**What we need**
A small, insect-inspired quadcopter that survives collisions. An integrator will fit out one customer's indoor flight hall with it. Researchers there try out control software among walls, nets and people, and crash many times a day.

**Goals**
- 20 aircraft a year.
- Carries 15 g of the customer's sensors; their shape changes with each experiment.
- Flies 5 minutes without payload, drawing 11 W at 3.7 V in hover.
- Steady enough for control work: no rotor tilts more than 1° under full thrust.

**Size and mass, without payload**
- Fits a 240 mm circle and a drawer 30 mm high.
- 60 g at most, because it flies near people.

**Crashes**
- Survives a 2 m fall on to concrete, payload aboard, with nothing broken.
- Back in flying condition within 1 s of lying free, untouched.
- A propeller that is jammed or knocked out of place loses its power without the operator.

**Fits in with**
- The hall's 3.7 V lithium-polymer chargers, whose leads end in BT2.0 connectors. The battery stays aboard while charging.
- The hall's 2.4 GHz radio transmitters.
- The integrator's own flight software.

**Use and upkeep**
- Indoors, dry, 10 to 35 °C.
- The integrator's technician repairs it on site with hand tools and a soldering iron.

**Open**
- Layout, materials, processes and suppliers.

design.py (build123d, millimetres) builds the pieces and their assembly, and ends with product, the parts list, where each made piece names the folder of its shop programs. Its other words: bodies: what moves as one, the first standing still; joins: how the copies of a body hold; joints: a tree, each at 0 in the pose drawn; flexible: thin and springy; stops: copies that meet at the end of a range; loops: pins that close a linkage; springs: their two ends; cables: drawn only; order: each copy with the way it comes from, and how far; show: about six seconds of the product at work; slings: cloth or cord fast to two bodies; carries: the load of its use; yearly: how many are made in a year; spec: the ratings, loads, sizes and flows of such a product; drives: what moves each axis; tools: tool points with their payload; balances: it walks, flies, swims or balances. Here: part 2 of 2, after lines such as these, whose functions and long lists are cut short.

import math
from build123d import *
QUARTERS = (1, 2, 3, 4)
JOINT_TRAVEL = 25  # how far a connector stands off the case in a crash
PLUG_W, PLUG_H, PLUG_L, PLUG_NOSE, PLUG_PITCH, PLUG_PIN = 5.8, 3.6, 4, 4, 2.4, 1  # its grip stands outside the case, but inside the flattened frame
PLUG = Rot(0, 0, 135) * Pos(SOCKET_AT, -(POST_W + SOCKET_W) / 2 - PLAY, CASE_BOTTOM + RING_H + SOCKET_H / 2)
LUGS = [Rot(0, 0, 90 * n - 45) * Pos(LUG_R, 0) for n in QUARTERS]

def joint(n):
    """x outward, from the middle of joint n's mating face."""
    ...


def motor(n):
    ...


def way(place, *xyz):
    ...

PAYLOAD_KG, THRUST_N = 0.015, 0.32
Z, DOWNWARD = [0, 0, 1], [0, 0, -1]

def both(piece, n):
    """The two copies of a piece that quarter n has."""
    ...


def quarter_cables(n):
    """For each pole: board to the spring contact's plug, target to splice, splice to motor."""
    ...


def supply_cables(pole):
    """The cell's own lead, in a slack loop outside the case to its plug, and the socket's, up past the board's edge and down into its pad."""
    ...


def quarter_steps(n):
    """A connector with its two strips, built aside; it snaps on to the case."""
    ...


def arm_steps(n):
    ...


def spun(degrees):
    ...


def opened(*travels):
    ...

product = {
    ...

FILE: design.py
    # Supply: one cell, 3.7 V, 3 A in hover and 8.8 A at full throttle, by its protection module, red and black lead, keyed plug and socket to pads J1.
    # Cell, module and plug have 0.07 ohm, a motor with its switch, contacts and leads 0.61: a full cell of 4.2 V sags to 3.6 V at full throttle.
    # The plug is the main switch, and cuts all drives. Finger and thumb pull it off; it then hangs 20 mm out of the case for the charger's lead.
    # Logic: 3.0 V, 40 mA, from regulator U4, for processor U1, gyro and accelerometer U2, receiver U3 with its aerial, and the lamp; all on the board.
    # Motor n, 2.2 A: low-side transistor Qn with flywheel diode Dn and shunt R2n, a yellow and a black lead to the plug on spring contact n, its target,
    # two more such leads to the splices, and the motor's own twisted pair. There is no brake or encoder. A joint that opens breaks both poles of its motor.
    # A stall takes 5.5 A, or 6.2 A from a full cell; plugs and contacts bear 7 A. Each shunt has its own input of the processor, which cuts a blocked motor,
    # restarts one from rest when its joint has been open, and holds the sum under 12 A
    "cables": [*supply_cables(0), *supply_cables(1), *[cable for n in QUARTERS for cable in quarter_cables(n)]],
    "order": [
        {"put": ["Case-1"]},
        *[{"put": [f"Contact block-{n}", *both("Contact pin", n)], "path": [way(joint(n), -8, 0, 0), [0, 0, 20]]} for n in QUARTERS],
        {"group": "board", "steps": [{"put": ["Autopilot-1"]}, {"put": ["Aerial-1"], "from": Z, "travel": 5}]},  # all its leads are soldered in on the bench
        {"put": ["@board"], "from": DOWNWARD, "travel": 25},
        {"put": [f"Board screw-{n}" for n in range(1, len(LUGS) + 1)], "from": DOWNWARD, "travel": 20},
        *[{"put": [f"Motor plug-{n}"], "from": Z, "travel": 8} for n in QUARTERS],
        {"put": ["Cell socket-1"], "from": way(PLUG, 1, 0, 0), "travel": 8},  # it came in on the board's leads, and went out on edge through its window
        *[{"put": both("Ball magnet", n), "from": way(joint(n), 1, 0, 0), "travel": 5} for n in QUARTERS],
        {"group": "hatch", "steps": [{"put": ["Cover-2"]}, {"put": ["Case pad-2"], "from": DOWNWARD, "travel": 5},
                                     {"put": ["Cell tape-1"], "from": Z, "travel": 5}, {"put": ["Cell-1"], "from": Z, "travel": 5},
                                     {"put": ["Cell pad-1"], "from": Z, "travel": 5}]},
        {"put": ["@hatch"], "from": DOWNWARD, "travel": 12},
        {"put": [f"Cover screw-{n + 4}" for n in QUARTERS], "from": DOWNWARD, "travel": 10},
        *[step for n in QUARTERS for step in quarter_steps(n)],
        *[step for n in QUARTERS for step in arm_steps(n)],
        {"group": "lid", "steps": [{"put": ["Cover-1"]}, {"put": ["Case pad-1"], "from": Z, "travel": 5}]},
        {"put": ["@lid"], "from": Z, "travel": 10},
        {"put": [f"Cover screw-{n}" for n in QUARTERS], "from": Z, "travel": 10},
        {"put": ["Cell plug-1"], "from": way(PLUG, 1, 0, 0), "travel": PLUG_NOSE + 0.5},  # it came in with the cell, and went out on edge through the next window
    ],
    "show": [{"move": spun(1440), "seconds": 1.8, "steady": True},
             {"move": opened(JOINT_TRAVEL, 15, 0, 15), "seconds": 1.2},
             {"move": opened(0, 0, 0, 0), "seconds": 1.2},
             {"move": spun(2880), "seconds": 1.8, "steady": True}],
    "spec": {"size": [None, None, 26], "grams": 51, "volts": 3.7, "watts": 11, "run_hours": 0.083,
             "loads": [{"on": f"Motor can-{n}", "newtons": THRUST_N, "way": Z, "at": motor(n).position} for n in QUARTERS]},
}
